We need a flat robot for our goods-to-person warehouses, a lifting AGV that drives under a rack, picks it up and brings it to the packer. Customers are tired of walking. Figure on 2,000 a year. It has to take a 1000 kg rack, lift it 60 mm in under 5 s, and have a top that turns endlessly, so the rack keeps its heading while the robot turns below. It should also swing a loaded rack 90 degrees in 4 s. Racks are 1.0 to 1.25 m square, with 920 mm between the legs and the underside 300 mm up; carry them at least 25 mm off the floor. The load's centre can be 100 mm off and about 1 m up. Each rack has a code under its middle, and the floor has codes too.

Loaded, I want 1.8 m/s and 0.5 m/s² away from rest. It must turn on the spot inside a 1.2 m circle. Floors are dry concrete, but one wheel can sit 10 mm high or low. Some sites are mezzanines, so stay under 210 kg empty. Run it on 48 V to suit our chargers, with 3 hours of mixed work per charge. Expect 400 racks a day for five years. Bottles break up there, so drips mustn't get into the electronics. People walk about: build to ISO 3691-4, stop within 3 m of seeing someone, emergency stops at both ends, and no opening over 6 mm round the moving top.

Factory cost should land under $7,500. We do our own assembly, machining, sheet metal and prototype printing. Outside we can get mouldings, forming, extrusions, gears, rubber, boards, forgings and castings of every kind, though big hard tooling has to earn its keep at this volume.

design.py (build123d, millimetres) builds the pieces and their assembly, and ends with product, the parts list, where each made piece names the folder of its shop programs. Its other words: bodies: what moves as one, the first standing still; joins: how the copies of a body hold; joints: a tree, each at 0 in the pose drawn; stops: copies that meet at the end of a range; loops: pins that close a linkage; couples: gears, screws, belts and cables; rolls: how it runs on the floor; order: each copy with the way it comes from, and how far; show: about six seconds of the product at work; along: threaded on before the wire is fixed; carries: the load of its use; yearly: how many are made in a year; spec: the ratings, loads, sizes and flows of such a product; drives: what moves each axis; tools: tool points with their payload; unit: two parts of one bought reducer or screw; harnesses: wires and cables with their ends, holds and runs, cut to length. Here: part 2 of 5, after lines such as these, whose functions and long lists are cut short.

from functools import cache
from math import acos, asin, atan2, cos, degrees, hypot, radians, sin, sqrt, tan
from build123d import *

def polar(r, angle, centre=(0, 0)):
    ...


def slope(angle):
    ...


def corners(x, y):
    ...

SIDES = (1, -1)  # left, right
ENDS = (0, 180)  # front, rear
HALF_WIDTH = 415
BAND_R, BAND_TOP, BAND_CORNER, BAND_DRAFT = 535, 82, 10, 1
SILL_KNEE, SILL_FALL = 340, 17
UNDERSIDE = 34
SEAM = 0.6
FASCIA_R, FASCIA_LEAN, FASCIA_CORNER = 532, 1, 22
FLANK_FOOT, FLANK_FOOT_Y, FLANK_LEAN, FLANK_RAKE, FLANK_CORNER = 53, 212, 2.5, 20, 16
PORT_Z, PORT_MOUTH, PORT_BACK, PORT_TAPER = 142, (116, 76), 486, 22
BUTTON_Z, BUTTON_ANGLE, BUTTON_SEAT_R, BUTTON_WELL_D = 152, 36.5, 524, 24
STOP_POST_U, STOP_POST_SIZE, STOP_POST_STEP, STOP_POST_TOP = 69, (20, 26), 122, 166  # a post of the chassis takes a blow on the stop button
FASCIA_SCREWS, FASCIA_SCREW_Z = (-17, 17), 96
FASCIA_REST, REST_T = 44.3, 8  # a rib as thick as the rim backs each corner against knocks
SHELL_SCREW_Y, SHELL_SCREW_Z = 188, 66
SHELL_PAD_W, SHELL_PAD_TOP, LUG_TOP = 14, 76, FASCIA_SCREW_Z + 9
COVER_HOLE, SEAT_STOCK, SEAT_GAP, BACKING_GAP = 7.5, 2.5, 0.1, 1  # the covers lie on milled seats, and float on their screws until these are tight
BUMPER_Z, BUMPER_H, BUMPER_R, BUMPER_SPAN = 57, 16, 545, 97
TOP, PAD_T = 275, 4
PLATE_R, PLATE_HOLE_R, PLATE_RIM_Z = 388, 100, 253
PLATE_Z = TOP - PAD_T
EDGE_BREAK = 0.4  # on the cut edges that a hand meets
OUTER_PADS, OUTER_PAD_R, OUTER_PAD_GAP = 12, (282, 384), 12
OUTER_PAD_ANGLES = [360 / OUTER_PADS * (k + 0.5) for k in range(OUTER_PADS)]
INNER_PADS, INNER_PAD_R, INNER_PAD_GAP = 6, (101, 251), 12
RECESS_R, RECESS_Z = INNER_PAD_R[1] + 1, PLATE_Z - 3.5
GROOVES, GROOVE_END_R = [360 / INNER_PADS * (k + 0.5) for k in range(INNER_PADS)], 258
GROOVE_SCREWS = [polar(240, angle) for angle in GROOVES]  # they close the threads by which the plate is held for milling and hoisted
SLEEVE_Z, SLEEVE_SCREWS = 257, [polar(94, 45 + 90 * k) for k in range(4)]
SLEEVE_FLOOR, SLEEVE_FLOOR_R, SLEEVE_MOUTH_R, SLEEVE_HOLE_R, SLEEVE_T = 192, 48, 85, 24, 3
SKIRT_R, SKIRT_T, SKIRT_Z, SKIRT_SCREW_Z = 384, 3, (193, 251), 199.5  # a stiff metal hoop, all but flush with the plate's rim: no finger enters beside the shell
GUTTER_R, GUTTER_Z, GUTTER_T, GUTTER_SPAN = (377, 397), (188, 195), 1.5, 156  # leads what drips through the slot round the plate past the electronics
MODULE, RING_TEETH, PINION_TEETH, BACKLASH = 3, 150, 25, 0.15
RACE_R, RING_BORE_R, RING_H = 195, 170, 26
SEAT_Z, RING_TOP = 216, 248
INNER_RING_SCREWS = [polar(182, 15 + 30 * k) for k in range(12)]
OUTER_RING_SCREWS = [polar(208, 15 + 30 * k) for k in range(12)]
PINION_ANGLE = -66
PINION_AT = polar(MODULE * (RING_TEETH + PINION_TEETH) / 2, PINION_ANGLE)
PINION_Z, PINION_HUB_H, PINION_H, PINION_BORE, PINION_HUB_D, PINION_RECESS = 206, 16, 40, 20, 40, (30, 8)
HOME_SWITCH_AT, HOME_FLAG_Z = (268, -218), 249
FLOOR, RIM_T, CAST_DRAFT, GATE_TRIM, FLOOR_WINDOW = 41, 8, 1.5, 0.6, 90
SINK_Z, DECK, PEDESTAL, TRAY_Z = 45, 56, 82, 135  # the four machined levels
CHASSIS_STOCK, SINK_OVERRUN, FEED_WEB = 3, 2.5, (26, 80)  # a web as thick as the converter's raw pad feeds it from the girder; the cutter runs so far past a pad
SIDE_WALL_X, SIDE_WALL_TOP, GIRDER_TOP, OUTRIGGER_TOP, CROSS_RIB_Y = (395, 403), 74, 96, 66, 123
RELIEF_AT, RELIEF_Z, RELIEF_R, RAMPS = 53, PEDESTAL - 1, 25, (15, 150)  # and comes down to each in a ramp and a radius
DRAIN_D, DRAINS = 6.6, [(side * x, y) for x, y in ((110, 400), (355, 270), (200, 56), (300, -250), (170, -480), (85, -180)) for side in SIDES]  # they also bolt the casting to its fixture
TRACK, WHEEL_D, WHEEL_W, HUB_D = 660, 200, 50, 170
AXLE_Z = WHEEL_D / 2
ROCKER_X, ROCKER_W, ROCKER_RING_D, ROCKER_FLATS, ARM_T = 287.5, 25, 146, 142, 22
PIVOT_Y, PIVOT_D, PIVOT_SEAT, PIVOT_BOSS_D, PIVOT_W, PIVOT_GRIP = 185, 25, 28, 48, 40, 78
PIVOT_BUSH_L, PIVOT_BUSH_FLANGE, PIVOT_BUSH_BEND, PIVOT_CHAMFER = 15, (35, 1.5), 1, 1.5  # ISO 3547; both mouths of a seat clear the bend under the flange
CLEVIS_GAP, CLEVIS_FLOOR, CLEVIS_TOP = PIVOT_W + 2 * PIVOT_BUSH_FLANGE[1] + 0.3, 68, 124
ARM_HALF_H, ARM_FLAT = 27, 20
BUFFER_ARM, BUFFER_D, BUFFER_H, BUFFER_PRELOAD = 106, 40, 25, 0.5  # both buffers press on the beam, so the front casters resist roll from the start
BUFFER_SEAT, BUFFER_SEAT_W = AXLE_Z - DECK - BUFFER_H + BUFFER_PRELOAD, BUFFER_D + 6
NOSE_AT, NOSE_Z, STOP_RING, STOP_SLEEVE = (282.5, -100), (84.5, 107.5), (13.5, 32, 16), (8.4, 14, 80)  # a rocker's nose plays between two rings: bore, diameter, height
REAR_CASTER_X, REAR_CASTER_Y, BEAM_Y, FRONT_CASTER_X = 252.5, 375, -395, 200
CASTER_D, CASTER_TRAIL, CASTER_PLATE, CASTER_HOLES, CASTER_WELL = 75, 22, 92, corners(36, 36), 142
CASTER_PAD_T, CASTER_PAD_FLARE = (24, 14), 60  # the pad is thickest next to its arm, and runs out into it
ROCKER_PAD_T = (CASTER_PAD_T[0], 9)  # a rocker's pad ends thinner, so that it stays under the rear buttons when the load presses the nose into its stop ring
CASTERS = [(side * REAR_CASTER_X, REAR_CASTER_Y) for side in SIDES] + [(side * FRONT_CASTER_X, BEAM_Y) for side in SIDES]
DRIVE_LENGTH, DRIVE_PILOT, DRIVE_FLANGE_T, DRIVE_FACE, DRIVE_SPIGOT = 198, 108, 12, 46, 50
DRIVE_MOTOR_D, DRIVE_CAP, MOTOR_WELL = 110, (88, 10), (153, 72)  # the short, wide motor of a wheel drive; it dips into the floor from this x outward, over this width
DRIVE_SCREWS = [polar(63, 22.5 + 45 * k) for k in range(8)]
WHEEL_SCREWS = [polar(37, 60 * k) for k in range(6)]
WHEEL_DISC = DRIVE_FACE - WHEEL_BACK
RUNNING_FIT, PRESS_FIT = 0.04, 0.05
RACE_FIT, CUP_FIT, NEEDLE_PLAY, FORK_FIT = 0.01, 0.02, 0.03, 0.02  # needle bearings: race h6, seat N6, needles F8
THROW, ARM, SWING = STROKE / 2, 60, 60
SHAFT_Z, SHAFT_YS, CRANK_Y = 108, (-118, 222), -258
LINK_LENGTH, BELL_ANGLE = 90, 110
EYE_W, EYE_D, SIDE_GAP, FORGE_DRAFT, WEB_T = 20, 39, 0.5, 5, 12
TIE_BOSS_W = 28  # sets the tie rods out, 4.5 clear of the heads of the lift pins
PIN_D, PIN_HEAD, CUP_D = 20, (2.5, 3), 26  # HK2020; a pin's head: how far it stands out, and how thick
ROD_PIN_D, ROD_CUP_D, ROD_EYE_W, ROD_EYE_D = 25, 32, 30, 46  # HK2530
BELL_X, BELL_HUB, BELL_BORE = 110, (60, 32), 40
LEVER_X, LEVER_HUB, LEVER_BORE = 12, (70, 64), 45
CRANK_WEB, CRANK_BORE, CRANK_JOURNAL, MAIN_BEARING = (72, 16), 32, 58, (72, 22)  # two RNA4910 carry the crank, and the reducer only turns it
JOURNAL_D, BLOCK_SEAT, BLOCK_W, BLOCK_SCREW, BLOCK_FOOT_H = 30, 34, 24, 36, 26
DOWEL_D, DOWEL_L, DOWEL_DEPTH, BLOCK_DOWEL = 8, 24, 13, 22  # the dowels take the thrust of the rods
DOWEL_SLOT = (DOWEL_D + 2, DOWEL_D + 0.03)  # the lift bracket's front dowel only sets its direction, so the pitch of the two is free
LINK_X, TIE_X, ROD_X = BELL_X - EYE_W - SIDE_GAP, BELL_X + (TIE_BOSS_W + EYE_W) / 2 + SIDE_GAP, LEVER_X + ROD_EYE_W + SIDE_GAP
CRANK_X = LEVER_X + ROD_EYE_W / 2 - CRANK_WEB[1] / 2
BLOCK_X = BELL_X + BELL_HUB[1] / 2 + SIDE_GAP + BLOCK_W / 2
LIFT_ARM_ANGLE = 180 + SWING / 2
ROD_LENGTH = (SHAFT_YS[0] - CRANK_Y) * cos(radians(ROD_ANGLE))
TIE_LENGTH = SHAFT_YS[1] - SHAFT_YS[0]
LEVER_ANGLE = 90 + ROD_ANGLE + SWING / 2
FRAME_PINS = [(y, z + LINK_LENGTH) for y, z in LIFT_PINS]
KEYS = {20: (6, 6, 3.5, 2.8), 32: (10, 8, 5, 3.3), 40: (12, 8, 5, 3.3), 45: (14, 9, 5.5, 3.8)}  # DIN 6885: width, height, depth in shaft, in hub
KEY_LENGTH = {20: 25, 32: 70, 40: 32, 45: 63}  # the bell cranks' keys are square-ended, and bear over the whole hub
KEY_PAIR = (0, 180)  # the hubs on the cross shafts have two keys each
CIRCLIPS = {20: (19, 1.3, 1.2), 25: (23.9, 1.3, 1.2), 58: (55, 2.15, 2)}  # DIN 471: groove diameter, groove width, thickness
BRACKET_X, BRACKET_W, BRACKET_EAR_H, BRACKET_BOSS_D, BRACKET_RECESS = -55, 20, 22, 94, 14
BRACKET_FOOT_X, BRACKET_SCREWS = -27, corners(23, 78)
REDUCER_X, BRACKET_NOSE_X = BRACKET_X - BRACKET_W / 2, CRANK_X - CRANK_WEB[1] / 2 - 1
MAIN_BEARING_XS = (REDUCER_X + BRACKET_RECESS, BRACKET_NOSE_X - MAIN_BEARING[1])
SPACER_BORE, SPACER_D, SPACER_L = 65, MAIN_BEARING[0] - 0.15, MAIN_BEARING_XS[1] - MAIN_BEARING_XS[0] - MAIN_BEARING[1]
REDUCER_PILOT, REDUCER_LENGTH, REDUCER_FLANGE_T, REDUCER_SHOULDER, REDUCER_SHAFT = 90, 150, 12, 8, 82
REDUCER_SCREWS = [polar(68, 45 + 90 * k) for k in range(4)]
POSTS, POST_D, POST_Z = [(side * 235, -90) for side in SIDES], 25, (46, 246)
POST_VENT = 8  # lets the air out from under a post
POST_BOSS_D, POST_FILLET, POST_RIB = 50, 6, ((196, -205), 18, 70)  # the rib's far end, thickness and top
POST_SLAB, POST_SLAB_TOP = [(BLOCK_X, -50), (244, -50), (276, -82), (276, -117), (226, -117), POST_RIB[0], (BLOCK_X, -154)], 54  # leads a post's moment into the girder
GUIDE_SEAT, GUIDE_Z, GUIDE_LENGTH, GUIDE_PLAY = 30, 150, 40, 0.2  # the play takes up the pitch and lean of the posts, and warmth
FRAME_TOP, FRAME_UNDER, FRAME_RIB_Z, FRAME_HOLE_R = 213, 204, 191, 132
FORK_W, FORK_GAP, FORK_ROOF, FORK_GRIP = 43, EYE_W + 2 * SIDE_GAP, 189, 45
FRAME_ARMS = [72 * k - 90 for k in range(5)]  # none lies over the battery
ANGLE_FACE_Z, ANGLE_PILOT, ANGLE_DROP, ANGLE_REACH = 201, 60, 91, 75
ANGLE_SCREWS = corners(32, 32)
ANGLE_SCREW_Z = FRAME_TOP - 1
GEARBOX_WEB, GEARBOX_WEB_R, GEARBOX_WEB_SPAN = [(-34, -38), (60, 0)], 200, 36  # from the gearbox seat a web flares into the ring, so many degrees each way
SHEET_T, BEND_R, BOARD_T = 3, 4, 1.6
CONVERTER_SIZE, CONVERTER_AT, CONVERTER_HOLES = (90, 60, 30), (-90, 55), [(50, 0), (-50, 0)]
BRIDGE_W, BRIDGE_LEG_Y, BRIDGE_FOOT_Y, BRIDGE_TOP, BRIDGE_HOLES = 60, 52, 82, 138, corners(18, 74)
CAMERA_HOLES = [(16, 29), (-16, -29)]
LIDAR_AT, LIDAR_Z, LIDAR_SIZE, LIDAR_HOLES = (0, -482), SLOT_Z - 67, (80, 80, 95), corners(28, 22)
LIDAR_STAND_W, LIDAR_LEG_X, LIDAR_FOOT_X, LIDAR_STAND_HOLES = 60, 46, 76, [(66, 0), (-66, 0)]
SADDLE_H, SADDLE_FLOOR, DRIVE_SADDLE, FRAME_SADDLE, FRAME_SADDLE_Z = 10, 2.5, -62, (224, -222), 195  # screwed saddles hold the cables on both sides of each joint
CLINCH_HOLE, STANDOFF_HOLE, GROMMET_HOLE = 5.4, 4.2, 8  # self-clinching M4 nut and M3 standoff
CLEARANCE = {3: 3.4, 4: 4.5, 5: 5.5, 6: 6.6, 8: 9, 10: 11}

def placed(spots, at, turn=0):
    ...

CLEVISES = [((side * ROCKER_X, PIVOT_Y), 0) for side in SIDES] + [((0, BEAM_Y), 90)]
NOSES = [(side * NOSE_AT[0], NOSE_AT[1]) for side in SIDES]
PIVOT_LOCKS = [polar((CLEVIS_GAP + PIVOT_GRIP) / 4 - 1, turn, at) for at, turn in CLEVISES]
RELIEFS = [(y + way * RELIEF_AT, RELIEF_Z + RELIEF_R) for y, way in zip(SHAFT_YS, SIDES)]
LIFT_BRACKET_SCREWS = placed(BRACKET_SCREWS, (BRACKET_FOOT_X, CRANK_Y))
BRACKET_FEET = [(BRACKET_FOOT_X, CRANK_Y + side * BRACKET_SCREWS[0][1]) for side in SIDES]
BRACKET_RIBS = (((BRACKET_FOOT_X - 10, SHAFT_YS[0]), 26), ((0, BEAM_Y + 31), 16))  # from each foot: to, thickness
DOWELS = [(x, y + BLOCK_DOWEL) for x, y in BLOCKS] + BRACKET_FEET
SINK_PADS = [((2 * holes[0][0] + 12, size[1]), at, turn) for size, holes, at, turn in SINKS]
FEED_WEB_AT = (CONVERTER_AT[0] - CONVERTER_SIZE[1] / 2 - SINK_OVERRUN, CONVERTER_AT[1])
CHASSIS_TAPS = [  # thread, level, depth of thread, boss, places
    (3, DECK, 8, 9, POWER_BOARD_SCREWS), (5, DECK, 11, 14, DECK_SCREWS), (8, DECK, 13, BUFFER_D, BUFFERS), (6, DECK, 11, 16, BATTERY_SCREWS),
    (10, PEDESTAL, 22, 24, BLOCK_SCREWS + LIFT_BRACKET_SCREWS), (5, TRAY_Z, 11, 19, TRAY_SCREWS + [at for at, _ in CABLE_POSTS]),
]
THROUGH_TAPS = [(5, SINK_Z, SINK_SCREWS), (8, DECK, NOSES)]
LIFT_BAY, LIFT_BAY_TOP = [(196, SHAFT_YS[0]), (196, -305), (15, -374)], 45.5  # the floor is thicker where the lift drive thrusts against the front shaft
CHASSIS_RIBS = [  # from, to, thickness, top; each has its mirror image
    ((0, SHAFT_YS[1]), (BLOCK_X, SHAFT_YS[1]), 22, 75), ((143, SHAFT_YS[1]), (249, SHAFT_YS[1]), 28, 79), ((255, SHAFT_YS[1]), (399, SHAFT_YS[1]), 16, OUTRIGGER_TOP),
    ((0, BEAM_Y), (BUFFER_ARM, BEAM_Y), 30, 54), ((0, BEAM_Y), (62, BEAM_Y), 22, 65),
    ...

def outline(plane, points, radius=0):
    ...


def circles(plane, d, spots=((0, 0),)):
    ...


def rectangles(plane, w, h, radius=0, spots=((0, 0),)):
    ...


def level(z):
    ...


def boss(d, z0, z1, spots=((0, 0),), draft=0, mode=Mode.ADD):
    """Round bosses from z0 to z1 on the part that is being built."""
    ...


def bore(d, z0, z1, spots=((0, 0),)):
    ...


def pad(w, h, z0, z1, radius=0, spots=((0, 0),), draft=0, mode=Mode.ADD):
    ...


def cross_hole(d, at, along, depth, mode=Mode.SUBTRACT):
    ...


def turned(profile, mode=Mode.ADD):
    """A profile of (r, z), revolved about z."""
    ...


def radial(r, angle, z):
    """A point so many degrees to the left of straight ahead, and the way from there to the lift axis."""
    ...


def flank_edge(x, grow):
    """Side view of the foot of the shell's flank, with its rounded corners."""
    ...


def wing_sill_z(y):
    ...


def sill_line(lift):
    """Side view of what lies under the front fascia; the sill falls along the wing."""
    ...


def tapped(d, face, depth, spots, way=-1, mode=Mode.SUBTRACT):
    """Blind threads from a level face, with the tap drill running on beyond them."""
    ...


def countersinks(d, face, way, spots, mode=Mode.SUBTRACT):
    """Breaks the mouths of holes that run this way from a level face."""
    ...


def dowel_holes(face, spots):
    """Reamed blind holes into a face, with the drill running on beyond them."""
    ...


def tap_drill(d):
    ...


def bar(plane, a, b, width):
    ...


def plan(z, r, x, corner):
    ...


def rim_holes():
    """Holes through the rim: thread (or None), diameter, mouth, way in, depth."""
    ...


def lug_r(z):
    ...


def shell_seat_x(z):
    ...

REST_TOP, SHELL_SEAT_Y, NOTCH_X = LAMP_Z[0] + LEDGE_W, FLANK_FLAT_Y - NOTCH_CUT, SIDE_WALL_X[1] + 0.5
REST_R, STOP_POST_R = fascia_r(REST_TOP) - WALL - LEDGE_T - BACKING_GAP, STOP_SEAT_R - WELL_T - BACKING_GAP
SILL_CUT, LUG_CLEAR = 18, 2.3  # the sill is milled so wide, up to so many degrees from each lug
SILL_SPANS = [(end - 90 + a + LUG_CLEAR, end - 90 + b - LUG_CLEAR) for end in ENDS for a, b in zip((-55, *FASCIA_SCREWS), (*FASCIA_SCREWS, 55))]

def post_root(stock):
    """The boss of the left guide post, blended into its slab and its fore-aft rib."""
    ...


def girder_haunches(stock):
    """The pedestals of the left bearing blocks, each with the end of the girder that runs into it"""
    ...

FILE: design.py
@cache
def chassis_casting(stock):
    """The tub as cast, with stock on its machined levels and on the seats of the covers. Its rim is the silver band."""
    with BuildPart() as tub:
        foot = (BUMPER_Z - UNDERSIDE) * slope(BAND_DRAFT)
        extrude(plan(UNDERSIDE, BAND_R + foot - 0.2, HALF_WIDTH, BAND_CORNER), BAND_TOP + SEAT_STOCK - UNDERSIDE, taper=BAND_DRAFT)
        chamfer(tub.edges().group_by(Axis.Z)[-1], 1.5 + SEAT_STOCK)
        extrude(plan(FLOOR, BAND_R - RIM_T - 1, HALF_WIDTH - RIM_T - 2, 8), 50, taper=-CAST_DRAFT, mode=Mode.SUBTRACT)
        fillet(tub.edges().filter_by_position(Axis.Z, FLOOR - 0.1, FLOOR + 0.1), 4)
        dip, (knee, crest) = sill_line(SEAT_STOCK)[2:4]
        extrude(outline(Plane.YZ, [(knee, crest), dip, (-knee, crest), (0, 100)]), 500, both=True, mode=Mode.SUBTRACT)
        extrude(flank_edge(0, SEAM - SEAT_STOCK), 500, both=True, mode=Mode.SUBTRACT)
        root = FLOOR - 1
        wall_x, wall_t = sum(SIDE_WALL_X) / 2, SIDE_WALL_X[1] - SIDE_WALL_X[0]
        pad(wall_t + 1, 470, root, SIDE_WALL_TOP, 3, [(side * wall_x, 0) for side in SIDES], CAST_DRAFT)
        pad(12, 460, root, FLANK_FOOT - SEAT_STOCK, 3, [(side * (wall_x + 6), 0) for side in SIDES], CAST_DRAFT)
        pad(17, SHELL_PAD_W, root, SHELL_PAD_TOP, 2, corners(shell_seat_x(SHELL_SCREW_Z) + SEAT_STOCK - 8, SHELL_SCREW_Y), CAST_DRAFT)
        pad(14, 22, root, 73, 3, corners(wall_x + 5, 233), CAST_DRAFT)
        with BuildPart():  # lugs, rests and posts behind the fascias
            for angle in (end + a for end in ENDS for a in FASCIA_SCREWS):
                lug = rectangles(level(root), 22, 17, 3, [(0, 8.5 - SEAT_STOCK - lug_r(root))])
                extrude(lug.rotate(Axis.Z, angle), LUG_TOP - root, taper=FASCIA_LEAN)
            for angle in (end + side * FASCIA_REST for end in ENDS for side in SIDES):
                rest = rectangles(level(root), REST_T, 14, 2, [(0, 6 - SEAT_STOCK - REST_R)])
                extrude(rest.rotate(Axis.Z, angle), REST_TOP - root, taper=FASCIA_LEAN)
            back = STOP_POST_R + SEAT_STOCK + (STOP_POST_STEP - root) * slope(1)
            for end in ENDS:
                post = rectangles(level(root), *STOP_POST_SIZE, 4, [(STOP_POST_U, STOP_POST_SIZE[1] / 2 - back)])
                extrude(post.rotate(Axis.Z, end + BUTTON_ANGLE), STOP_POST_TOP - root, taper=1)
        ribs = []
        for (ax, ay), (bx, by), thickness, top in CHASSIS_RIBS:
            pairs = {((-bx, by), (bx, by))} if ax == 0 and ay == by else {((side * ax, ay), (side * bx, by)) for side in SIDES}
            ribs += [extrude(bar(level(root), a, b, thickness), top - root, taper=CAST_DRAFT, mode=Mode.PRIVATE) for a, b in sorted(pairs)]
        add(ribs)
        with BuildPart():  # bosses and pads
            for _, top, _, d, spots in CHASSIS_TAPS:
                boss(d + 1, root, top + stock, spots, CAST_DRAFT)
            boss(STOP_RING[1] - 2, root, DECK + stock, NOSES, CAST_DRAFT)
            for size, at, turn in SINK_PADS:
                extrude(Pos(*at) * Rot(0, 0, turn) * rectangles(level(root), *size, 4), SINK_Z + stock - root, taper=CAST_DRAFT)
            pad(*FEED_WEB, root, SINK_Z + CHASSIS_STOCK, 0, [FEED_WEB_AT], CAST_DRAFT)
            pad(2 * BRACKET_SCREWS[0][0], 20, root, PEDESTAL + stock, 3, BRACKET_FEET, CAST_DRAFT)
        extrude(outline(level(root), LIFT_BAY + [(-x, y) for x, y in LIFT_BAY[::-1]]), LIFT_BAY_TOP - root, taper=CAST_DRAFT)
        for foot, (end, thickness) in zip(BRACKET_FEET, BRACKET_RIBS):
            extrude(bar(level(root), foot, end, thickness), 78 - root, taper=CAST_DRAFT)
        for left in (post_root(stock), girder_haunches(stock)):
            add([left, left.mirror(Plane.YZ)])
        for centre, ramp in zip(RELIEFS, RAMPS):
            for side in SIDES:
                extrude(bar(Plane.YZ.offset(side * BLOCK_X), centre, polar(70, ramp, centre), 2 * RELIEF_R), BLOCK_W, both=True, mode=Mode.SUBTRACT)
        boss(POST_D - 5, PEDESTAL + stock, POST_Z[0] + 3, POSTS, 2, Mode.SUBTRACT)
        with BuildPart():  # clevises
            for at, turn in CLEVISES:
                cheeks = rectangles(level(root), 22.5, 48, 5, [(side * (PIVOT_GRIP / 2 - 10.75), 0) for side in SIDES])
                extrude(Pos(*at) * Rot(0, 0, turn) * cheeks, CLEVIS_TOP - root, taper=CAST_DRAFT)
                extrude(Pos(*at) * Rot(0, 0, turn) * rectangles(level(root), 56, 26, 3), CLEVIS_FLOOR - 1 - root, taper=CAST_DRAFT)
            buttresses = [(side * ROCKER_X + cheek * (PIVOT_GRIP / 2 - 7.5), SHAFT_YS[1] - 4) for side, cheek in corners(1, 1)]
            pad(15, 36, root, AXLE_Z - 6, 4, buttresses, CAST_DRAFT)
        pad(WHEEL_W + 16, 186, UNDERSIDE - 1, FLOOR + 4, 10, [(side * TRACK / 2, 0) for side in SIDES], -2, Mode.SUBTRACT)
        pad(66, 124, UNDERSIDE - 1, POST_SLAB_TOP + POST_FILLET, 10, [(side * 283, 0) for side in SIDES], -2, Mode.SUBTRACT)
        pad(140, MOTOR_WELL[1], UNDERSIDE - 1, FLOOR + 4, 10, [(side * (MOTOR_WELL[0] + 70), 0) for side in SIDES], -2, Mode.SUBTRACT)
        boss(CASTER_WELL, UNDERSIDE - 1, FLOOR + 4, CASTERS, -2, Mode.SUBTRACT)
    return tub.part


def cover_seats():
    """What the mill takes from the sills, lugs, rests and stop posts for the fascias, and from the flanks for the shell."""
    with BuildPart() as seats:
        turned([(lug_r(BAND_TOP), BAND_TOP), (BUMPER_R, BAND_TOP), (BUMPER_R, LUG_TOP + 1), (lug_r(LUG_TOP + 1), LUG_TOP + 1)])
        with BuildSketch(level(BAND_TOP)):
            for start, end in SILL_SPANS:
                SlotArc(Edge.make_circle(REST_R + SILL_CUT / 2, start_angle=start, end_angle=end), SILL_CUT)
        extrude(amount=REST_TOP + 1 - BAND_TOP)
        foot = FLANK_FOOT - SEAM
        wing = [(FLANK_FOOT_Y, wing_sill_z(FLANK_FOOT_Y)), (SILL_KNEE, BAND_TOP), (SILL_KNEE + 10, BAND_TOP), (SILL_KNEE + 10, 90), (FLANK_FOOT_Y, 90)]
        for sx, sy in corners(1, 1):
            extrude(outline(Plane.YZ.offset(sx * SIDE_WALL_X[0]), [(sy * y, z) for y, z in wing]), sx * 25)
            corner = flank_edge(sx * NOTCH_X, SEAM) & rectangles(Plane.YZ.offset(sx * NOTCH_X), 60, 80, 0, [(sy * (SHELL_SEAT_Y + 30), 45)])
            extrude(corner, 15, (sx, 0, 0))
        for turn in ENDS:
            rebate = [(shell_seat_x(foot), foot), (HALF_WIDTH + 2, foot), (HALF_WIDTH + 2, BAND_TOP), (shell_seat_x(BAND_TOP), BAND_TOP)]
            extrude(outline(Plane.XZ, rebate).rotate(Axis.Z, turn), SHELL_SEAT_Y + 1, both=True)
            post = rectangles(level(STOP_POST_STEP), STOP_POST_SIZE[0] + 4, 6, 0, [(STOP_POST_U, -STOP_POST_R - 3)])
            extrude(post.rotate(Axis.Z, turn + BUTTON_ANGLE), STOP_POST_TOP + 1 - STOP_POST_STEP)
    return seats.part


def make_chassis():
    with BuildPart() as chassis:
        add(chassis_casting(0))
        add(cover_seats(), mode=Mode.SUBTRACT)
        pad(CONVERTER_SIZE[1] + 2 * SINK_OVERRUN, CONVERTER_SIZE[0], SINK_Z, DECK, 0, [CONVERTER_AT], mode=Mode.SUBTRACT)
        with BuildPart(mode=Mode.SUBTRACT):  # upright holes
            for d, face, depth, _, spots in CHASSIS_TAPS:
                tapped(d, face, depth, spots, mode=Mode.ADD)
            for d, face, spots in THROUGH_TAPS:
                boss(d, UNDERSIDE, face, spots)
            boss(FLOOR_WINDOW, UNDERSIDE, FLOOR)
            boss(DRAIN_D, UNDERSIDE, LIFT_BAY_TOP, DRAINS)
            boss(POST_D, POST_Z[0], PEDESTAL, POSTS)
            boss(POST_VENT, UNDERSIDE, PEDESTAL, POSTS)
            boss(5, AXLE_Z, CLEVIS_TOP, PIVOT_LOCKS)
            for d, *_, spots in (*THROUGH_TAPS, (DRAIN_D, DRAINS), (POST_VENT, POSTS)):
                countersinks(d, UNDERSIDE, 1, spots, Mode.ADD)
        dowel_holes(level(PEDESTAL), DOWELS)
        with BuildPart(mode=Mode.SUBTRACT):  # clevises and level holes
            for at, turn in CLEVISES:
                extrude(Pos(*at) * Rot(0, 0, turn) * rectangles(level(CLEVIS_FLOOR), CLEVIS_GAP, 52), 60)
                cross_hole(PIVOT_D, (*polar(-PIVOT_GRIP / 2, turn, at), AXLE_Z), (*polar(1, turn), 0), PIVOT_GRIP, Mode.ADD)
            for _, d, at, way, depth in rim_holes():
                cross_hole(d, Vector(at) - Vector(way), way, depth + 1, Mode.ADD)
    return chassis.part


# ================================================================ Running gear
def both_ways(sketch, thickness, draft):
    """A feature of a casting or forging that is parted at z = 0."""
    extrude(sketch, thickness / 2, both=True, taper=draft)


def caster_pad(x, z, thicknesses, stock):
    """A pad at x along its arm and z beside it, with the gussets that lead it into the arm."""
    with BuildPart() as slab:
        half, (thick, thin) = CASTER_PLATE / 2, thicknesses
        near, far = x - half - 1, x + half + 1
        start = near - CASTER_PAD_FLARE
        both_ways(outline(Plane.XY, [(start, 4), (near - 5, 0.5), (near + stock, -stock - 2.5), (far, -stock - 2.5), (far, thin), (near, thick), (start, thick)], 3), 170, 1.2)
        inside = ARM_T / 2 - 4
        from_above = [(start, -inside), (near, z - half), (far + 0.5, z - half), (far + 0.5, z + half), (near, z + half), (start, inside)]
        extrude(outline(Plane.XZ, from_above, 9), 30, both=True, mode=Mode.INTERSECT)
    return slab.part


def caster_seat(x, z=0):
    """Faces the underside of a pad and taps it for the caster."""
    extrude(rectangles(Plane.XZ, CASTER_PLATE + 12, CASTER_PLATE + 12, 0, [(x, z)]), 10, mode=Mode.SUBTRACT)
    extrude(circles(Plane.XZ, 8, placed(CASTER_HOLES, (x, z))), -30, mode=Mode.SUBTRACT)


def arm_half(length):
    """Along the underside, over the caster's swing, to its pad, and back along the top."""
    pad_edge = length - CASTER_PLATE / 2
    return [(pad_edge - 90, -ARM_HALF_H), (pad_edge - 64, -ARM_FLAT), (pad_edge - 29, -ARM_FLAT), (pad_edge - 17, -4), (pad_edge + 8, 7), (pad_edge + 8, CASTER_PAD_T[0] - 3), (pad_edge - 50, ARM_HALF_H)]


PAD_OFFSET, NOSE_OFFSET = REAR_CASTER_X - ROCKER_X, NOSE_AT[0] - ROCKER_X  # the caster, inboard, balances the wheel, outboard


@cache
def rocker_casting(stock):
    with BuildPart() as rocker:
        rear = [(PIVOT_Y + x, y) for x, y in arm_half(REAR_CASTER_Y - PIVOT_Y)]
        (low, high), reach = (z - AXLE_Z for z in NOSE_Z), STOP_RING[1] / 2
        snout = [(-45, 45), (NOSE_AT[1] + reach - 3, high - 2), (NOSE_AT[1] + reach - 3, low + 2), (-45, -48)]
        both_ways(outline(Plane.XY, [(25, -58), (85, -ARM_HALF_H - 3), *rear, (85, ARM_HALF_H + 3), (25, 58)], 5), ARM_T, 2)
        both_ways(outline(Plane.XY, snout, 3), ARM_T, 2)
        tip = rectangles(Plane.XY, 2 * reach - 1, high - low, 2, [(NOSE_AT[1], (low + high) / 2)])
        for depth in (ARM_T / 2, NOSE_OFFSET - reach):
            extrude(tip, depth, taper=1.2)
        with BuildSketch(mode=Mode.PRIVATE) as ring:
            Circle(ROCKER_RING_D / 2)
            Rectangle(2 * ROCKER_RING_D, ROCKER_FLATS, mode=Mode.INTERSECT)
        both_ways(ring.sketch, ROCKER_W + 2 * stock, 2)
        both_ways(circles(Plane.XY, PIVOT_BOSS_D, [(PIVOT_Y, 0)]), PIVOT_W + 2 * stock, 2)
        add(caster_pad(REAR_CASTER_Y, PAD_OFFSET, ROCKER_PAD_T, stock))
        extrude(circles(Plane.XY, DRIVE_PILOT - 7), 20, both=True, taper=-2, mode=Mode.SUBTRACT)
    return rocker.part


NOSE_HOLE = STOP_SLEEVE[1] + 3
ROCKER_TOOLING_HOLES = [(x, 0) for x in (105, 140, 230, 275)]  # they bolt the casting to its fixture


def pivot_seat(x):
    """The seat of two flanged bushes, chamfered at both mouths."""
    bore(PIVOT_SEAT, -PIVOT_W, PIVOT_W, [(x, 0)])
    for side in SIDES:
        boss(PIVOT_SEAT + 2 * PIVOT_CHAMFER, side * PIVOT_W / 2, side * (PIVOT_W / 2 - 2 * PIVOT_CHAMFER), [(x, 0)], 45, Mode.SUBTRACT)


@cache
def make_left_rocker():
    with BuildPart() as rocker:
        add(rocker_casting(0))
        split(bisect_by=Plane.XZ.offset(ROCKER_FLATS / 2 - GATE_TRIM), keep=Keep.BOTTOM)
        bore(DRIVE_PILOT, -20, 20)
        bore(8, -20, 20, DRIVE_SCREWS)
        pivot_seat(PIVOT_Y)
        cross_hole(NOSE_HOLE, (NOSE_AT[1], -20, NOSE_OFFSET), (0, 1, 0), 30)
        bore(CLEARANCE[6], -ARM_T, ARM_T, ROCKER_TOOLING_HOLES)
        caster_seat(REAR_CASTER_Y, PAD_OFFSET)
    return rocker.part


def make_right_rocker():
    with BuildPart() as rocker:
        mirror(make_left_rocker(), Plane.XY)
    return rocker.part


@cache
def beam_casting(stock):
    with BuildPart() as beam:
        half = arm_half(FRONT_CASTER_X)
        add(caster_pad(FRONT_CASTER_X, 0, CASTER_PAD_T, stock))
        seat = [(BUFFER_ARM + side * BUFFER_D / 2, y) for side, y in ((-1, -BUFFER_SEAT - 2.5), (1, -BUFFER_SEAT - 2.5), (1, -9), (-1, -9))]
        both_ways(outline(Plane.XY, seat, 2), BUFFER_D + 2, 2)
        mirror(about=Plane.YZ)
        both_ways(outline(Plane.XY, half + [(-x, y) for x, y in half[::-1]], 5), ARM_T, 2)
        both_ways(circles(Plane.XY, PIVOT_BOSS_D), PIVOT_W + 2 * stock, 2)
    return beam.part


def make_caster_beam():
    with BuildPart() as beam:
        add(beam_casting(0))
        pivot_seat(0)
        for side in SIDES:
            caster_seat(side * FRONT_CASTER_X)
            extrude(rectangles(Plane.XZ.offset(BUFFER_SEAT), BUFFER_SEAT_W, BUFFER_SEAT_W, 0, [(side * BUFFER_ARM, 0)]), 10, mode=Mode.SUBTRACT)
    return beam.part


def clip_groove(d, z, way=1, centre=(0, 0)):
    """A DIN 471 groove that begins at z."""
    groove, width, _ = CIRCLIPS[d]
    extrude(circles(level(z), d + 2, [centre]) - circles(level(z), groove, [centre]), way * width, mode=Mode.SUBTRACT)


def rod_profile(d, length, lead_in=1):
    return [(0, 0), (d / 2 - lead_in, 0), (d / 2, lead_in), (d / 2, length - lead_in), (d / 2 - lead_in, length), (0, length)]


PIN_TAIL = 4.5  # from a circlip's face to the end of its pin


def make_pivot_pin():
    with BuildPart() as pin:
        turned(rod_profile(PIVOT_D - RUNNING_FIT, PIVOT_GRIP + 2 * PIN_TAIL))
        clip_groove(PIVOT_D, PIN_TAIL, -1)
        clip_groove(PIVOT_D, PIN_TAIL + PIVOT_GRIP)
    return pin.part


@cache
def hub_casting(stock):
    with BuildPart() as hub:
        r, top = HUB_D / 2 + stock, WHEEL_W + stock
        turned([(19, top), (r + stock / 2, top), (r, -stock), (77 + stock / 20, -stock), (75, 40), (72, 43), (54, 43),
                (52 - stock, WHEEL_DISC - stock), (20, WHEEL_DISC - stock)])
    return hub.part


@cache
def make_wheel_hub():
    with BuildPart() as hub:
        add(hub_casting(0))
        bore(DRIVE_SPIGOT, 0, WHEEL_W)
        with Locations(*[(x, y, WHEEL_W) for x, y in WHEEL_SCREWS]):
            CounterSinkHole(CLEARANCE[8] / 2, 9, 12, 90)
    return hub.part


def make_tyre():
    with BuildPart() as tyre:
        turned([(HUB_D / 2, 0), (WHEEL_D / 2, 0), (WHEEL_D / 2, WHEEL_W), (HUB_D / 2, WHEEL_W)])
        fillet(tyre.edges().filter_by(GeomType.CIRCLE).sort_by(SortBy.RADIUS)[-2:], 4)
    return tyre.part


# ================================================================ Lift
def keyway(d, angle=0):
    width, _, _, depth = KEYS[d]
    extrude(rectangles(Plane.XY, d / 2 + depth, width, 0, [(d / 4 + depth / 2, 0)]).rotate(Axis.Z, angle), 80, both=True, mode=Mode.SUBTRACT)


def seat_length(d):
    return KEY_LENGTH[d] + KEYS[d][0] * (d == BELL_BORE)


def key_outline(plane, d, under=0):
    with BuildSketch(plane) as sketch:
        SlotOverall(seat_length(d) - under, KEYS[d][0] - under, rotation=90)
    return sketch.sketch


def key_seat(d, z, angle=0):
    """A pocket for a parallel key in a shaft along z."""
    extrude(key_outline(Plane.YZ.offset(d / 2 - KEYS[d][2]), d).moved(Pos(0, 0, z)).rotate(Axis.Z, angle), 10, mode=Mode.SUBTRACT)


def make_key(d):
    with BuildPart() as key:
        extrude(key_outline(Plane.YZ.offset(d / 2 - KEYS[d][2]), d, 0.02), KEYS[d][1])  # h9
        Box(2 * d, d, KEY_LENGTH[d], mode=Mode.INTERSECT)
    return key.part


def rod_eyes(length, d=EYE_D, width=EYE_W, cup=CUP_D):
    return tuple(((x, 0), d, width, cup - CUP_FIT) for x in (0, length))


# Eyes of the forgings: centre, diameter, width, bore; and the width and thickness of the arms from the first eye to the others
LINK = (rod_eyes(LINK_LENGTH), (22, WEB_T))
TIE_ROD = (rod_eyes(TIE_LENGTH), (15, 14))
TIE_ROD_FLAT = 10  # for the vises
CONNECTING_ROD = (rod_eyes(ROD_LENGTH, ROD_EYE_D, ROD_EYE_W, ROD_CUP_D), (24, 14))
BELL_CRANK = ((((0, 0), *BELL_HUB, BELL_BORE), ((ARM, 0), EYE_D, EYE_W, PIN_D), (polar(ARM, -BELL_ANGLE), EYE_D, TIE_BOSS_W, PIN_D)), (30, WEB_T))
LEVER = ((((0, 0), *LEVER_HUB, LEVER_BORE), ((ARM, 0), ROD_EYE_D, ROD_EYE_W, ROD_PIN_D)), (43, 22))


@cache
def forging(eyes, arm, stock, flat=0):
    with BuildPart() as blank:
        for centre, *_ in eyes[1:]:
            both_ways(bar(Plane.XY, eyes[0][0], centre, arm[0]), arm[1], FORGE_DRAFT)
        fillet([e for face in blank.faces().filter_by(Plane.XY) for e in face.edges()], 2.5)
        for centre, d, width, _ in eyes:
            eye = rectangles(Plane.XY, d, d, (d - flat) / 2, [centre]) if flat else circles(Plane.XY, d, [centre])
            both_ways(eye, width + 2 * stock, FORGE_DRAFT)
    return blank.part


def bored_forging(eyes, arm, keyed=False, flat=0):
    with BuildPart() as piece:
        add(forging(eyes, arm, 0, flat))
        for centre, _, width, d in eyes:
            bore(d, -width, width, [centre])
        for angle in KEY_PAIR * keyed:
            keyway(eyes[0][3], angle)
    return piece.part


def make_link():
    return bored_forging(*LINK)


def make_tie_rod():
    return bored_forging(*TIE_ROD, flat=TIE_ROD_FLAT)


def make_connecting_rod():
    return bored_forging(*CONNECTING_ROD)


def make_bell_crank():
    return bored_forging(*BELL_CRANK, keyed=True)


def make_lever():
    with BuildPart() as lever:
        add(bored_forging(*LEVER, keyed=True))
        cross_hole(8, (0, 0, 0), (0, 1, 0), LEVER_HUB[0])
    return lever.part


CRANK_GRIP = CRANK_WEB[1] / 2 + ROD_EYE_W + 2 * SIDE_GAP
CRANK_END, CRANK_CLIP = REDUCER_X + REDUCER_SHOULDER - CRANK_X, MAIN_BEARING_XS[0] - SIDE_GAP - CRANK_X


@cache
def crank_forging(stock):
    with BuildPart() as crank:
        both_ways(circles(Plane.XY, CRANK_WEB[0]), CRANK_WEB[1] + 2 * stock, FORGE_DRAFT)
        both_ways(bar(Plane.XY, (0, 0), (THROW, 0), 44), CRANK_WEB[1] + 2 * stock, FORGE_DRAFT)
        if stock:
            boss(ROD_PIN_D + 10, CRANK_WEB[1] / 2, CRANK_GRIP + PIN_TAIL + stock, [(THROW, 0)], FORGE_DRAFT)
            boss(CRANK_JOURNAL + 11, -CRANK_WEB[1] / 2, CRANK_END - stock, draft=3.2)
    return crank.part


def make_crank():
    with BuildPart() as crank:
        add(crank_forging(0))
        boss(ROD_PIN_D - RACE_FIT, 0, CRANK_GRIP + PIN_TAIL, [(THROW, 0)])
        boss(CRANK_JOURNAL - RACE_FIT, 0, CRANK_END)
        ends = crank.edges().sort_by(Axis.Z)
        chamfer([ends[0], ends[-1]], 1)
        clip_groove(ROD_PIN_D, CRANK_GRIP, centre=(THROW, 0))
        clip_groove(CRANK_JOURNAL, CRANK_CLIP, -1)
        bore(CRANK_BORE, CRANK_END, CRANK_WEB[1])
        keyway(CRANK_BORE, 180)
        cross_hole(8, (0, 0, 0), (0, -1, 0), CRANK_WEB[0])
    return crank.part


def pin_profile(d, seat, grip, extra=0):
    """A headed pin from its head to its tip; seat is the length that is pressed in, extra the grinding stock."""
    head, r, tip = d / 2 + PIN_HEAD[0], (d - RACE_FIT) / 2, grip + PIN_TAIL
    step = [((d + PRESS_FIT) / 2 + extra, z) for z in (0, seat - 1) if seat]
    return [(0, -PIN_HEAD[1]), (head, -PIN_HEAD[1]), (head, 0), *step, (r + extra, seat), (r + extra, tip - 1 - extra), (r - 1, tip), (0, tip)]


ARM_PIN = (PIN_D, EYE_W, 2 * EYE_W + 2 * SIDE_GAP)
TIE_PIN = (PIN_D, TIE_BOSS_W, TIE_BOSS_W + EYE_W + 2 * SIDE_GAP)
ROD_PIN = (ROD_PIN_D, ROD_EYE_W, 2 * ROD_EYE_W + 2 * SIDE_GAP)
FORK_PIN = (PIN_D, 0, FORK_GRIP)


def headed_pin(d, seat, grip):
    with BuildPart() as pin:
        turned(pin_profile(d, seat, grip))
        clip_groove(d, grip)
    return pin.part


def make_arm_pin():
    return headed_pin(*ARM_PIN)


def make_tie_pin():
    return headed_pin(*TIE_PIN)


def make_lever_pin():
    return headed_pin(*ROD_PIN)


def make_fork_pin():
    return headed_pin(*FORK_PIN)


SHAFT_END = BLOCK_X + BLOCK_W / 2 + 1


def shaft_half(extra=0):
    """From the middle of a cross shaft to its end: body, bell crank seat, journal; extra is the grinding stock."""
    body, seat, journal = ((d - RUNNING_FIT) / 2 for d in (LEVER_BORE, BELL_BORE, JOURNAL_D))
    inner, outer = BELL_X - BELL_HUB[1] / 2, BELL_X + BELL_HUB[1] / 2
    return [(body + extra, inner - 0.5 - extra), (body - 0.5, inner), (seat + extra, inner), (seat + extra, outer - 0.5 - extra), (seat - 0.5, outer),
            (journal + extra, outer), (journal + extra, SHAFT_END - 1 - extra), (journal - 1, SHAFT_END), (0, SHAFT_END)]


def shaft_keys(driven):
    hubs = [(BELL_BORE, side * BELL_X, 0) for side in SIDES] + [(LEVER_BORE, LEVER_X, LEVER_ANGLE - LIFT_ARM_ANGLE)] * driven
    return [(d, z, angle + turn) for d, z, angle in hubs for turn in KEY_PAIR]


def cross_shaft(driven):
    with BuildPart() as shaft:
        turned(shaft_half() + [(r, -z) for r, z in shaft_half()[::-1]])
        for seat in shaft_keys(driven):
            key_seat(*seat)
    return shaft.part


def make_front_cross_shaft():
    return cross_shaft(True)


def make_rear_cross_shaft():
    return cross_shaft(False)


SHAFT_RISE = SHAFT_Z - PEDESTAL
BLOCK_DOWELS, BRACKET_DOWELS = [(BLOCK_DOWEL, 0)], [(y - CRANK_Y, x - BRACKET_X) for x, y in BRACKET_FEET]
BRACKET_HOLES = [(y - CRANK_Y, x - BRACKET_X) for x, y in LIFT_BRACKET_SCREWS]


def foot_holes(spots, height, dowels):
    """Spot-faced M10 clearance holes and dowel holes in a foot that stands on a pedestal."""
    dowel_holes(Plane.XZ.offset(SHAFT_RISE), dowels)
    extrude(circles(Plane.XZ.offset(SHAFT_RISE), CLEARANCE[10], spots), -height, mode=Mode.SUBTRACT)
    extrude(circles(Plane.XZ.offset(SHAFT_RISE - height), 18, spots), -6, mode=Mode.SUBTRACT)


@cache
def block_casting(stock):
    with BuildPart() as block:
        low, high = -SHAFT_RISE - stock - 1, BLOCK_FOOT_H - SHAFT_RISE + 1.5
        with BuildSketch(mode=Mode.PRIVATE) as side_view:
            Circle(SHAFT_RISE - 0.5)
            with Locations((0, (low + high) / 2)):
                Rectangle(2 * BLOCK_SCREW + 22, high - low)
            fillet(side_view.vertices().filter_by_position(Axis.Y, high - 0.1, high + 0.1), 2)
        both_ways(side_view.sketch, BLOCK_W + 2 * stock, 2)
    return block.part


def make_bearing_block():
    with BuildPart() as block:
        add(block_casting(0))
        split(bisect_by=Plane.XZ.offset(SHAFT_RISE), keep=Keep.BOTTOM)
        bore(BLOCK_SEAT, -BLOCK_W, BLOCK_W)
        foot_holes([(side * BLOCK_SCREW, 0) for side in SIDES], BLOCK_FOOT_H, BLOCK_DOWELS)
    return block.part


BRACKET_BODY, BRACKET_EAR, BRACKET_NOSE = (124, 122), 92, BRACKET_NOSE_X - BRACKET_X

@cache
def bracket_casting(stock):
    with BuildPart() as bracket:
        for depth in (BRACKET_W / 2, -BRACKET_W / 2 - stock):
            extrude(rectangles(Plane.XY, *BRACKET_BODY, 12), depth, taper=2)
        boss(BRACKET_BOSS_D, 0, BRACKET_NOSE + stock, draft=CAST_DRAFT)
        low, high = -SHAFT_RISE - stock - 1.5, BRACKET_EAR_H - SHAFT_RISE + 3
        inner = BRACKET_BODY[0] / 2 + 3
        wing = [(inner - 1, 3 - SHAFT_RISE), (inner + 1 + stock / 2, low), (BRACKET_EAR, low), (BRACKET_EAR, high), (inner, high), (35, 18)]
        for depth in (BRACKET_NOSE - 2, 3 - BRACKET_W / 2):
            extrude(outline(Plane.XY, wing + [(-x, y) for x, y in wing[::-1]], 2), depth, taper=1.2)
        extrude(circles(Plane.XY, MAIN_BEARING[0] - 10), 70, both=True, taper=-2, mode=Mode.SUBTRACT)
    return bracket.part


def make_lift_bracket():
    with BuildPart() as bracket:
        add(bracket_casting(0))
        extrude(rectangles(Plane.XZ.offset(SHAFT_RISE), 40, 140, 0, [(side * (BRACKET_BODY[0] / 2 + 21), 0) for side in SIDES]), 10, mode=Mode.SUBTRACT)
        split(bisect_by=Plane.XZ.offset(BRACKET_BODY[1] / 2 - GATE_TRIM), keep=Keep.BOTTOM)
        bore(REDUCER_PILOT, -BRACKET_W / 2, BRACKET_RECESS - BRACKET_W / 2)
        bore(MAIN_BEARING[0] - CUP_FIT, 0, BRACKET_NOSE)
        bore(10, -BRACKET_W / 2, BRACKET_W / 2, REDUCER_SCREWS)
        foot_holes(BRACKET_HOLES, BRACKET_EAR_H, BRACKET_DOWELS[:1])
        with BuildSketch(Plane.XZ.offset(SHAFT_RISE)):
            with Locations(BRACKET_DOWELS[1]):
                SlotOverall(*DOWEL_SLOT)
        extrude(amount=-DOWEL_DEPTH, mode=Mode.SUBTRACT)
    return bracket.part


def make_bearing_spacer():
    """Keeps the outer rings of the crank's bearings apart, so that both seats are bored in one pass"""
    with BuildPart() as spacer:
        boss(SPACER_D, 0, SPACER_L)
        bore(SPACER_BORE, 0, SPACER_L)
    return spacer.part


def post_profile(extra=0):
    seat, slide, length = (POST_D + PRESS_FIT) / 2, (POST_D - GUIDE_PLAY) / 2, POST_Z[1] - POST_Z[0]
    held = PEDESTAL - POST_Z[0]
    return [(0, 0), (seat - 1, 0), (seat + extra, 1 + extra), (seat + extra, held), (slide + extra, held + 1),
            (slide + extra, length - 1 - extra), (slide - 1, length), (0, length)]


def make_guide_post():
    with BuildPart() as post:
        turned(post_profile())
    return post.part


FORKS = [(side * LINK_X, y) for y, _ in FRAME_PINS for side in SIDES]
FORK_LOCKS = [(x + 16 * x / LINK_X, y) for x, y in FORKS]
SKIRT_SEAM, SKIRT_ANGLES = 0.5, [FRAME_ARMS[0] + 1.5, *FRAME_ARMS[1:], FRAME_ARMS[0] + 358.5]  # both ends are screwed to the front arm, so the skirt unwraps
SKIRT_SCREWS = [radial(SKIRT_R + SKIRT_T, angle + 90, SKIRT_SCREW_Z) for angle in SKIRT_ANGLES]
FORK_LEAD_IN, FRAME_TOOLING_HOLES = 2, [polar(145, 22.5 + 45 * k) for k in range(8)]
PILOT_H = 3


def under_gutter(angle):
    return cos(radians(angle - FRAME_ARMS[0])) > cos(radians(GUTTER_SPAN / 2))


@cache
def frame_casting(stock):
    with BuildPart() as frame:
        turned([(FRAME_HOLE_R, FRAME_TOP), (216, FRAME_TOP), (215.5, FRAME_UNDER), (196, FRAME_UNDER), (193, FRAME_UNDER - 3), (192, FRAME_RIB_Z),
                (172, FRAME_RIB_Z), (171, FRAME_UNDER - 3), (168, FRAME_UNDER), (FRAME_HOLE_R + 0.5, FRAME_UNDER)])
        crown = SEAT_Z + PILOT_H + stock
        turned([(162, FRAME_TOP), (194, FRAME_TOP), (194 - (crown - FRAME_TOP) / 10, crown), (162 + (crown - FRAME_TOP) / 10, crown)])
        for angle in FRAME_ARMS:
            tip = SKIRT_R - SEAT_GAP - GUTTER_T * under_gutter(angle)
            arm = rectangles(level(FRAME_TOP), tip - 185, 14, 3, [((tip + 185) / 2, 0)])
            extrude(arm.rotate(Axis.Z, angle), SKIRT_Z[0] + 1 - FRAME_TOP, taper=1)
        pad(34, 18, FRAME_TOP, SKIRT_Z[0] + 1, 3, [(0, 9.4 + GUTTER_T - SKIRT_R)], 1)
        for post in POSTS:
            extrude(bar(level(FRAME_TOP), (post[0] * 0.75, post[1] * 0.75), post, 40), FRAME_RIB_Z + 3 - FRAME_TOP, taper=2)
        boss(47, FRAME_TOP, GUIDE_Z - stock, POSTS, CAST_DRAFT)
        boss(GUIDE_SEAT - 4, GUIDE_Z - stock, FRAME_RIB_Z + 2, POSTS, 2, Mode.SUBTRACT)
        pad(FORK_W + 1.6, 39, FRAME_TOP, GUIDE_Z, 5, FORKS, CAST_DRAFT)
        pad(83, 83, FRAME_TOP, ANGLE_FACE_Z - stock, 8, [PINION_AT], 2)
        web = placed(GEARBOX_WEB, PINION_AT) + [polar(GEARBOX_WEB_R, PINION_ANGLE + k * GEARBOX_WEB_SPAN) for k in (1, 0, -1)]
        extrude(outline(level(FRAME_TOP), web), FRAME_UNDER - FRAME_TOP, taper=2)
        extrude(bar(level(FRAME_TOP), PINION_AT, HOME_SWITCH_AT, 28), FRAME_UNDER - FRAME_TOP, taper=2)
        boss(19, FRAME_TOP, FRAME_SADDLE_Z - stock, [FRAME_SADDLE], 2)
        boss(ANGLE_PILOT - 7, FRAME_TOP + 1, ANGLE_FACE_Z - 5, [PINION_AT], -2, Mode.SUBTRACT)
    return frame.part


def make_upper_frame():
    with BuildPart() as frame:
        add(frame_casting(0))
        turned([(RING_BORE_R - 0.05, SEAT_Z), (200, SEAT_Z), (200, SEAT_Z + 10), (RING_BORE_R - 0.05, SEAT_Z + 10)], Mode.SUBTRACT)
        bore(8, FRAME_RIB_Z - 1, SEAT_Z, INNER_RING_SCREWS)
        bore(GUIDE_SEAT, GUIDE_Z, FRAME_TOP, POSTS)
        bore(ANGLE_PILOT, ANGLE_FACE_Z, FRAME_TOP, [PINION_AT])
        bore(CLEARANCE[6], ANGLE_FACE_Z, FRAME_TOP, placed(ANGLE_SCREWS, PINION_AT))
        bore(12, ANGLE_SCREW_Z, FRAME_TOP, placed(ANGLE_SCREWS, PINION_AT))
        bore(12, FRAME_UNDER, FRAME_TOP, [HOME_SWITCH_AT])  # M12 x 1
        pad(FORK_GAP, 42, GUIDE_Z, FORK_ROOF, 0, FORKS, mode=Mode.SUBTRACT)
        pad(FORK_GAP + 2 * FORK_LEAD_IN, 46, GUIDE_Z, GUIDE_Z + FORK_LEAD_IN, 0, FORKS, 45, Mode.SUBTRACT)
        for x, y in FORKS:
            cross_hole(PIN_D + FORK_FIT, (x - 24, y, FRAME_PINS[0][1]), (1, 0, 0), 48)
        tapped(5, FRAME_SADDLE_Z, 10, [FRAME_SADDLE], 1)
        bore(CLEARANCE[6], FRAME_UNDER, FRAME_TOP, FRAME_TOOLING_HOLES)
        bore(5, FRAME_PINS[0][1], FRAME_TOP, FORK_LOCKS)
        bore(CLEARANCE[5], FORK_ROOF + 3, FRAME_TOP, FORK_LOCKS)
        for at, way in SKIRT_SCREWS:
            cross_hole(4, at, way, SKIRT_T + 12)
            cross_hole(tap_drill(4), at, way, SKIRT_T + 14)
    return frame.part


def make_skirt():
    with BuildPart() as skirt:
        gap = degrees(SKIRT_SEAM / SKIRT_R)
        section = outline(Plane.XZ, [(SKIRT_R, SKIRT_Z[0]), (SKIRT_R + SKIRT_T, SKIRT_Z[0]), (SKIRT_R + SKIRT_T, SKIRT_Z[1]), (SKIRT_R, SKIRT_Z[1])])
        revolve(section.rotate(Axis.Z, FRAME_ARMS[0] + gap / 2), Axis.Z, 360 - gap)
        for at, way in SKIRT_SCREWS:
            cross_hole(CLEARANCE[4], Vector(at) - Vector(way), way, 5)
    return skirt.part


GUTTER_HOLES = [radial(SKIRT_R, angle + 90, SKIRT_SCREW_Z) for angle in filter(under_gutter, SKIRT_ANGLES)]


def gutter_section():
    """It hooks over the frame's arms, backs the skirt, and reaches out under it past the edge of the shell."""
    (hook, lip), (floor, brim), t = GUTTER_R, GUTTER_Z, GUTTER_T
    return [(hook, FRAME_TOP), (SKIRT_R - t, FRAME_TOP), (SKIRT_R - t, floor), (lip, floor), (lip, brim), (lip - t, brim), (lip - t, floor + t),
            (SKIRT_R, floor + t), (SKIRT_R, FRAME_TOP + t), (hook, FRAME_TOP + t)]


def make_gutter():
    """Its open ends drain beside the wheel openings"""
    with BuildPart() as gutter:
        revolve(outline(Plane.XZ, gutter_section()).rotate(Axis.Z, FRAME_ARMS[0] - GUTTER_SPAN / 2), Axis.Z, GUTTER_SPAN)
        for at, way in GUTTER_HOLES:
            cross_hole(CLEARANCE[5], Vector(at) - Vector(way), way, 4)
    return gutter.part


# ================================================================ Turntable
def gear_outline(plane, teeth):
    """Involute teeth of 20 degrees, the first on +x."""
    pitch = MODULE * teeth / 2
    base, root, tip = pitch * cos(radians(20)), pitch - 1.25 * MODULE, pitch + MODULE
    start = max(base, root)

    def half_tooth(r):
        pressure = acos(base / r)
        return 90 / teeth - degrees(BACKLASH / 2 / pitch) + degrees(slope(20) - radians(20) - tan(pressure) + pressure)

    with BuildLine(mode=Mode.PRIVATE) as tooth:
        for side in SIDES:
            ThreePointArc(*(polar(r, side * half_tooth(r)) for r in (start, (start + pitch + tip) / 3, tip)))
            if start > root:
                Line(*(polar(r, side * half_tooth(start)) for r in (root, start)))
        CenterArc((0, 0), tip, -half_tooth(tip), 2 * half_tooth(tip))
        CenterArc((0, 0), root, half_tooth(start), 360 / teeth - 2 * half_tooth(start))
    with BuildSketch(plane) as sketch:
        make_face([edge.rotate(Axis.Z, 360 * k / teeth) for k in range(teeth) for edge in tooth.edges()])
    return sketch.sketch


def make_pinion():
    with BuildPart() as pinion:
        extrude(gear_outline(level(PINION_HUB_H), PINION_TEETH), PINION_H - PINION_HUB_H)
        boss(PINION_HUB_D, 0, PINION_HUB_H)
        bore(PINION_BORE, 0, PINION_H)
        bore(PINION_RECESS[0], PINION_H - PINION_RECESS[1], PINION_H)
        keyway(PINION_BORE)
    return pinion.part


PLATE_PILOT_R = RACE_R + 0.45
PLATE_RIBS = ((105, RACE_R, 8, PLATE_RIM_Z + 0.5), (RACE_R + 15, PLATE_R - 9, 14, PLATE_RIM_Z + 0.5))  # from r, to r, thickness, lower edge
PLATE_HAUNCH = ((350, 264), (262, 251.5), (221, 250))  # (r, z): solid where the pads overhang the ring's seat, and as deep as the pinion allows


@cache
def plate_casting(stock):
    with BuildPart() as plate:
        top, ring = PLATE_Z + stock, RING_TOP - PILOT_H - stock
        recess = [(PLATE_HOLE_R - 2.5, RECESS_Z + stock), (RECESS_R - 2 * stock, RECESS_Z + stock), (RECESS_R - stock, top)]
        turned([*recess, (PLATE_R + 0.9 * stock, top), (PLATE_R + stock, RECESS_Z + stock), (PLATE_R + 0.8 * stock, PLATE_RIM_Z), (PLATE_R - 7, PLATE_RIM_Z),
                (PLATE_R - 8, 261), (PLATE_R - 11, 264), *PLATE_HAUNCH, (221 - (258 - ring) / 13, ring),
                (189 + (258 - ring) / 13, ring), (189, 258), (186, 260.5), (107, 260.5), (105, 258), (104.5, RING_TOP), (PLATE_HOLE_R - 1.8, RING_TOP)])
        for x, y in SLEEVE_SCREWS:
            extrude(bar(level(PLATE_Z), (1.04 * x, 1.04 * y), (x, y), 12), RING_TOP - PLATE_Z, taper=2)
        for start, end, thickness, foot in PLATE_RIBS:
            extrude([bar(level(265), polar(start, angle), polar(end, angle), thickness).face() for angle in OUTER_PAD_ANGLES], foot - 265, taper=2)
        boss(22, 265, HOME_FLAG_Z, [HOME_SWITCH_AT], 2)
    return plate.part


PLATE_SCREW_Z = RECESS_Z - 9
PLATE_EDGES = [(PLATE_HOLE_R, RECESS_Z, -1, 1), (RECESS_R, PLATE_Z, -1, 1), (PLATE_R, PLATE_Z, 1, 1), (PLATE_R, PLATE_RIM_Z, 1, -1)]  # broken edges: r, z, and the way they face in each


def make_turntable_plate():
    with BuildPart() as plate:
        add(plate_casting(0))
        turned([(PLATE_PILOT_R, RING_TOP), (225, RING_TOP), (225, RING_TOP - 10), (PLATE_PILOT_R, RING_TOP - 10)], Mode.SUBTRACT)
        with Locations(*[(x, y, RECESS_Z) for x, y in OUTER_RING_SCREWS]):
            CounterBoreHole(CLEARANCE[8] / 2, 7, RECESS_Z - PLATE_SCREW_Z, 30)
        bore(RECESS_R, RECESS_Z, PLATE_Z)
        bore(2 * PLATE_HOLE_R, SLEEVE_Z, PLATE_Z)
        for r, z, out, up in PLATE_EDGES:
            turned([(r - out * (EDGE_BREAK + 0.2), z + up * 0.2), (r + out * 0.2, z + up * 0.2), (r + out * 0.2, z - up * (EDGE_BREAK + 0.2))], Mode.SUBTRACT)
        bore(4, RING_TOP, SLEEVE_Z, SLEEVE_SCREWS)
        bore(6, RING_TOP, PLATE_Z, GROOVE_SCREWS)
        for angle in GROOVES:
            ends = polar(RECESS_R - 5, angle), polar(GROOVE_END_R, angle)
            extrude(bar(level(RECESS_Z), *ends, INNER_PAD_GAP), PAD_T, mode=Mode.SUBTRACT)
            extrude(bar(level(PLATE_Z - 2 * EDGE_BREAK), *ends, INNER_PAD_GAP - 2 * EDGE_BREAK), 1, taper=-45, mode=Mode.SUBTRACT)
    return plate.part


def pad_sector(count, radii, gap):
    with BuildPart() as sector:
        with BuildSketch() as shape:
            Circle(radii[1])
            Circle(radii[0], mode=Mode.SUBTRACT)
            apex = (gap / 2 / sin(radians(180 / count)), 0)
            Polygon(apex, polar(500, -180 / count, apex), polar(500, 180 / count, apex), align=None, mode=Mode.INTERSECT)
            fillet([v for v in shape.vertices() if abs(v.Y) > 1], 2)
        extrude(amount=PAD_T)
    return sector.part


def make_outer_pad():
    return pad_sector(OUTER_PADS, OUTER_PAD_R, OUTER_PAD_GAP)


def make_inner_pad():
    return pad_sector(INNER_PADS, INNER_PAD_R, INNER_PAD_GAP)


def make_centre_sleeve():
    with BuildPart() as sleeve:
        rim, top = PLATE_HOLE_R - 0.5, SLEEVE_Z + SLEEVE_T
        turned([(SLEEVE_HOLE_R, SLEEVE_FLOOR), (SLEEVE_FLOOR_R + 1.7, SLEEVE_FLOOR), (SLEEVE_MOUTH_R + 1.7, SLEEVE_Z), (rim, SLEEVE_Z), (rim, top),
                (SLEEVE_MOUTH_R, top), (SLEEVE_FLOOR_R, SLEEVE_FLOOR + SLEEVE_T), (SLEEVE_HOLE_R + 0.1, SLEEVE_FLOOR + SLEEVE_T)])
        fillet([e for e in sleeve.edges().filter_by(GeomType.CIRCLE) if SLEEVE_HOLE_R + 1 < e.radius < rim - 1], 2)
        bore(CLEARANCE[4], SLEEVE_Z, top, SLEEVE_SCREWS)
    return sleeve.part


# ================================================================ Sheet metal and boards
def folded(plane, line, width):
    """A strip of sheet along a line of its mid-thickness."""
    with BuildPart() as strip:
        with BuildSketch(plane):
            with BuildLine():
                FilletPolyline(*line, radius=BEND_R + SHEET_T / 2)
            trace(line_width=SHEET_T)
        extrude(amount=width / 2, both=True)
    return strip.part


def hat_line(leg, foot, height):
    half = [(foot, SHEET_T / 2), (leg, SHEET_T / 2), (leg, height - SHEET_T / 2)]
    return [(-u, z) for u, z in half] + half[::-1]


def angle_line(foot, height):
    return [(foot, SHEET_T / 2), (SHEET_T / 2, SHEET_T / 2), (SHEET_T / 2, height)]


BRIDGE_LINE = hat_line(BRIDGE_LEG_Y, BRIDGE_FOOT_Y, BRIDGE_TOP - DECK)
LIDAR_STAND_LINE = hat_line(LIDAR_LEG_X, LIDAR_FOOT_X, LIDAR_Z - DECK)
CHARGE_BRACKET_LINE = angle_line(34, PORT_Z + 16 - DECK)
SWITCH_BRACKET_LINE = angle_line(32, 182 - DECK)
SWITCH_HOLE, SWITCH_NOTCH = 12.5, (28, 62, 16)  # the lift drive's supply passes the wheel motor in the notch: from, to, depth


def make_camera_bridge():
    with BuildPart() as bridge:
        add(folded(Plane.YZ, BRIDGE_LINE, BRIDGE_W))
        bore(CLEARANCE[5], 0, SHEET_T, BRIDGE_HOLES)
        bore(CLINCH_HOLE, 20, BRIDGE_TOP, corners(*CAMERA_HOLES[0]))
    return bridge.part


def make_lidar_stand():
    with BuildPart() as stand:
        add(folded(Plane.YZ, LIDAR_STAND_LINE, LIDAR_STAND_W))
        bore(CLEARANCE[5], 0, SHEET_T, placed(LIDAR_STAND_HOLES, (0, 0), 90))
        bore(CLEARANCE[4], 20, LIDAR_Z, placed(LIDAR_HOLES, (0, 0), 90))
    return stand.part
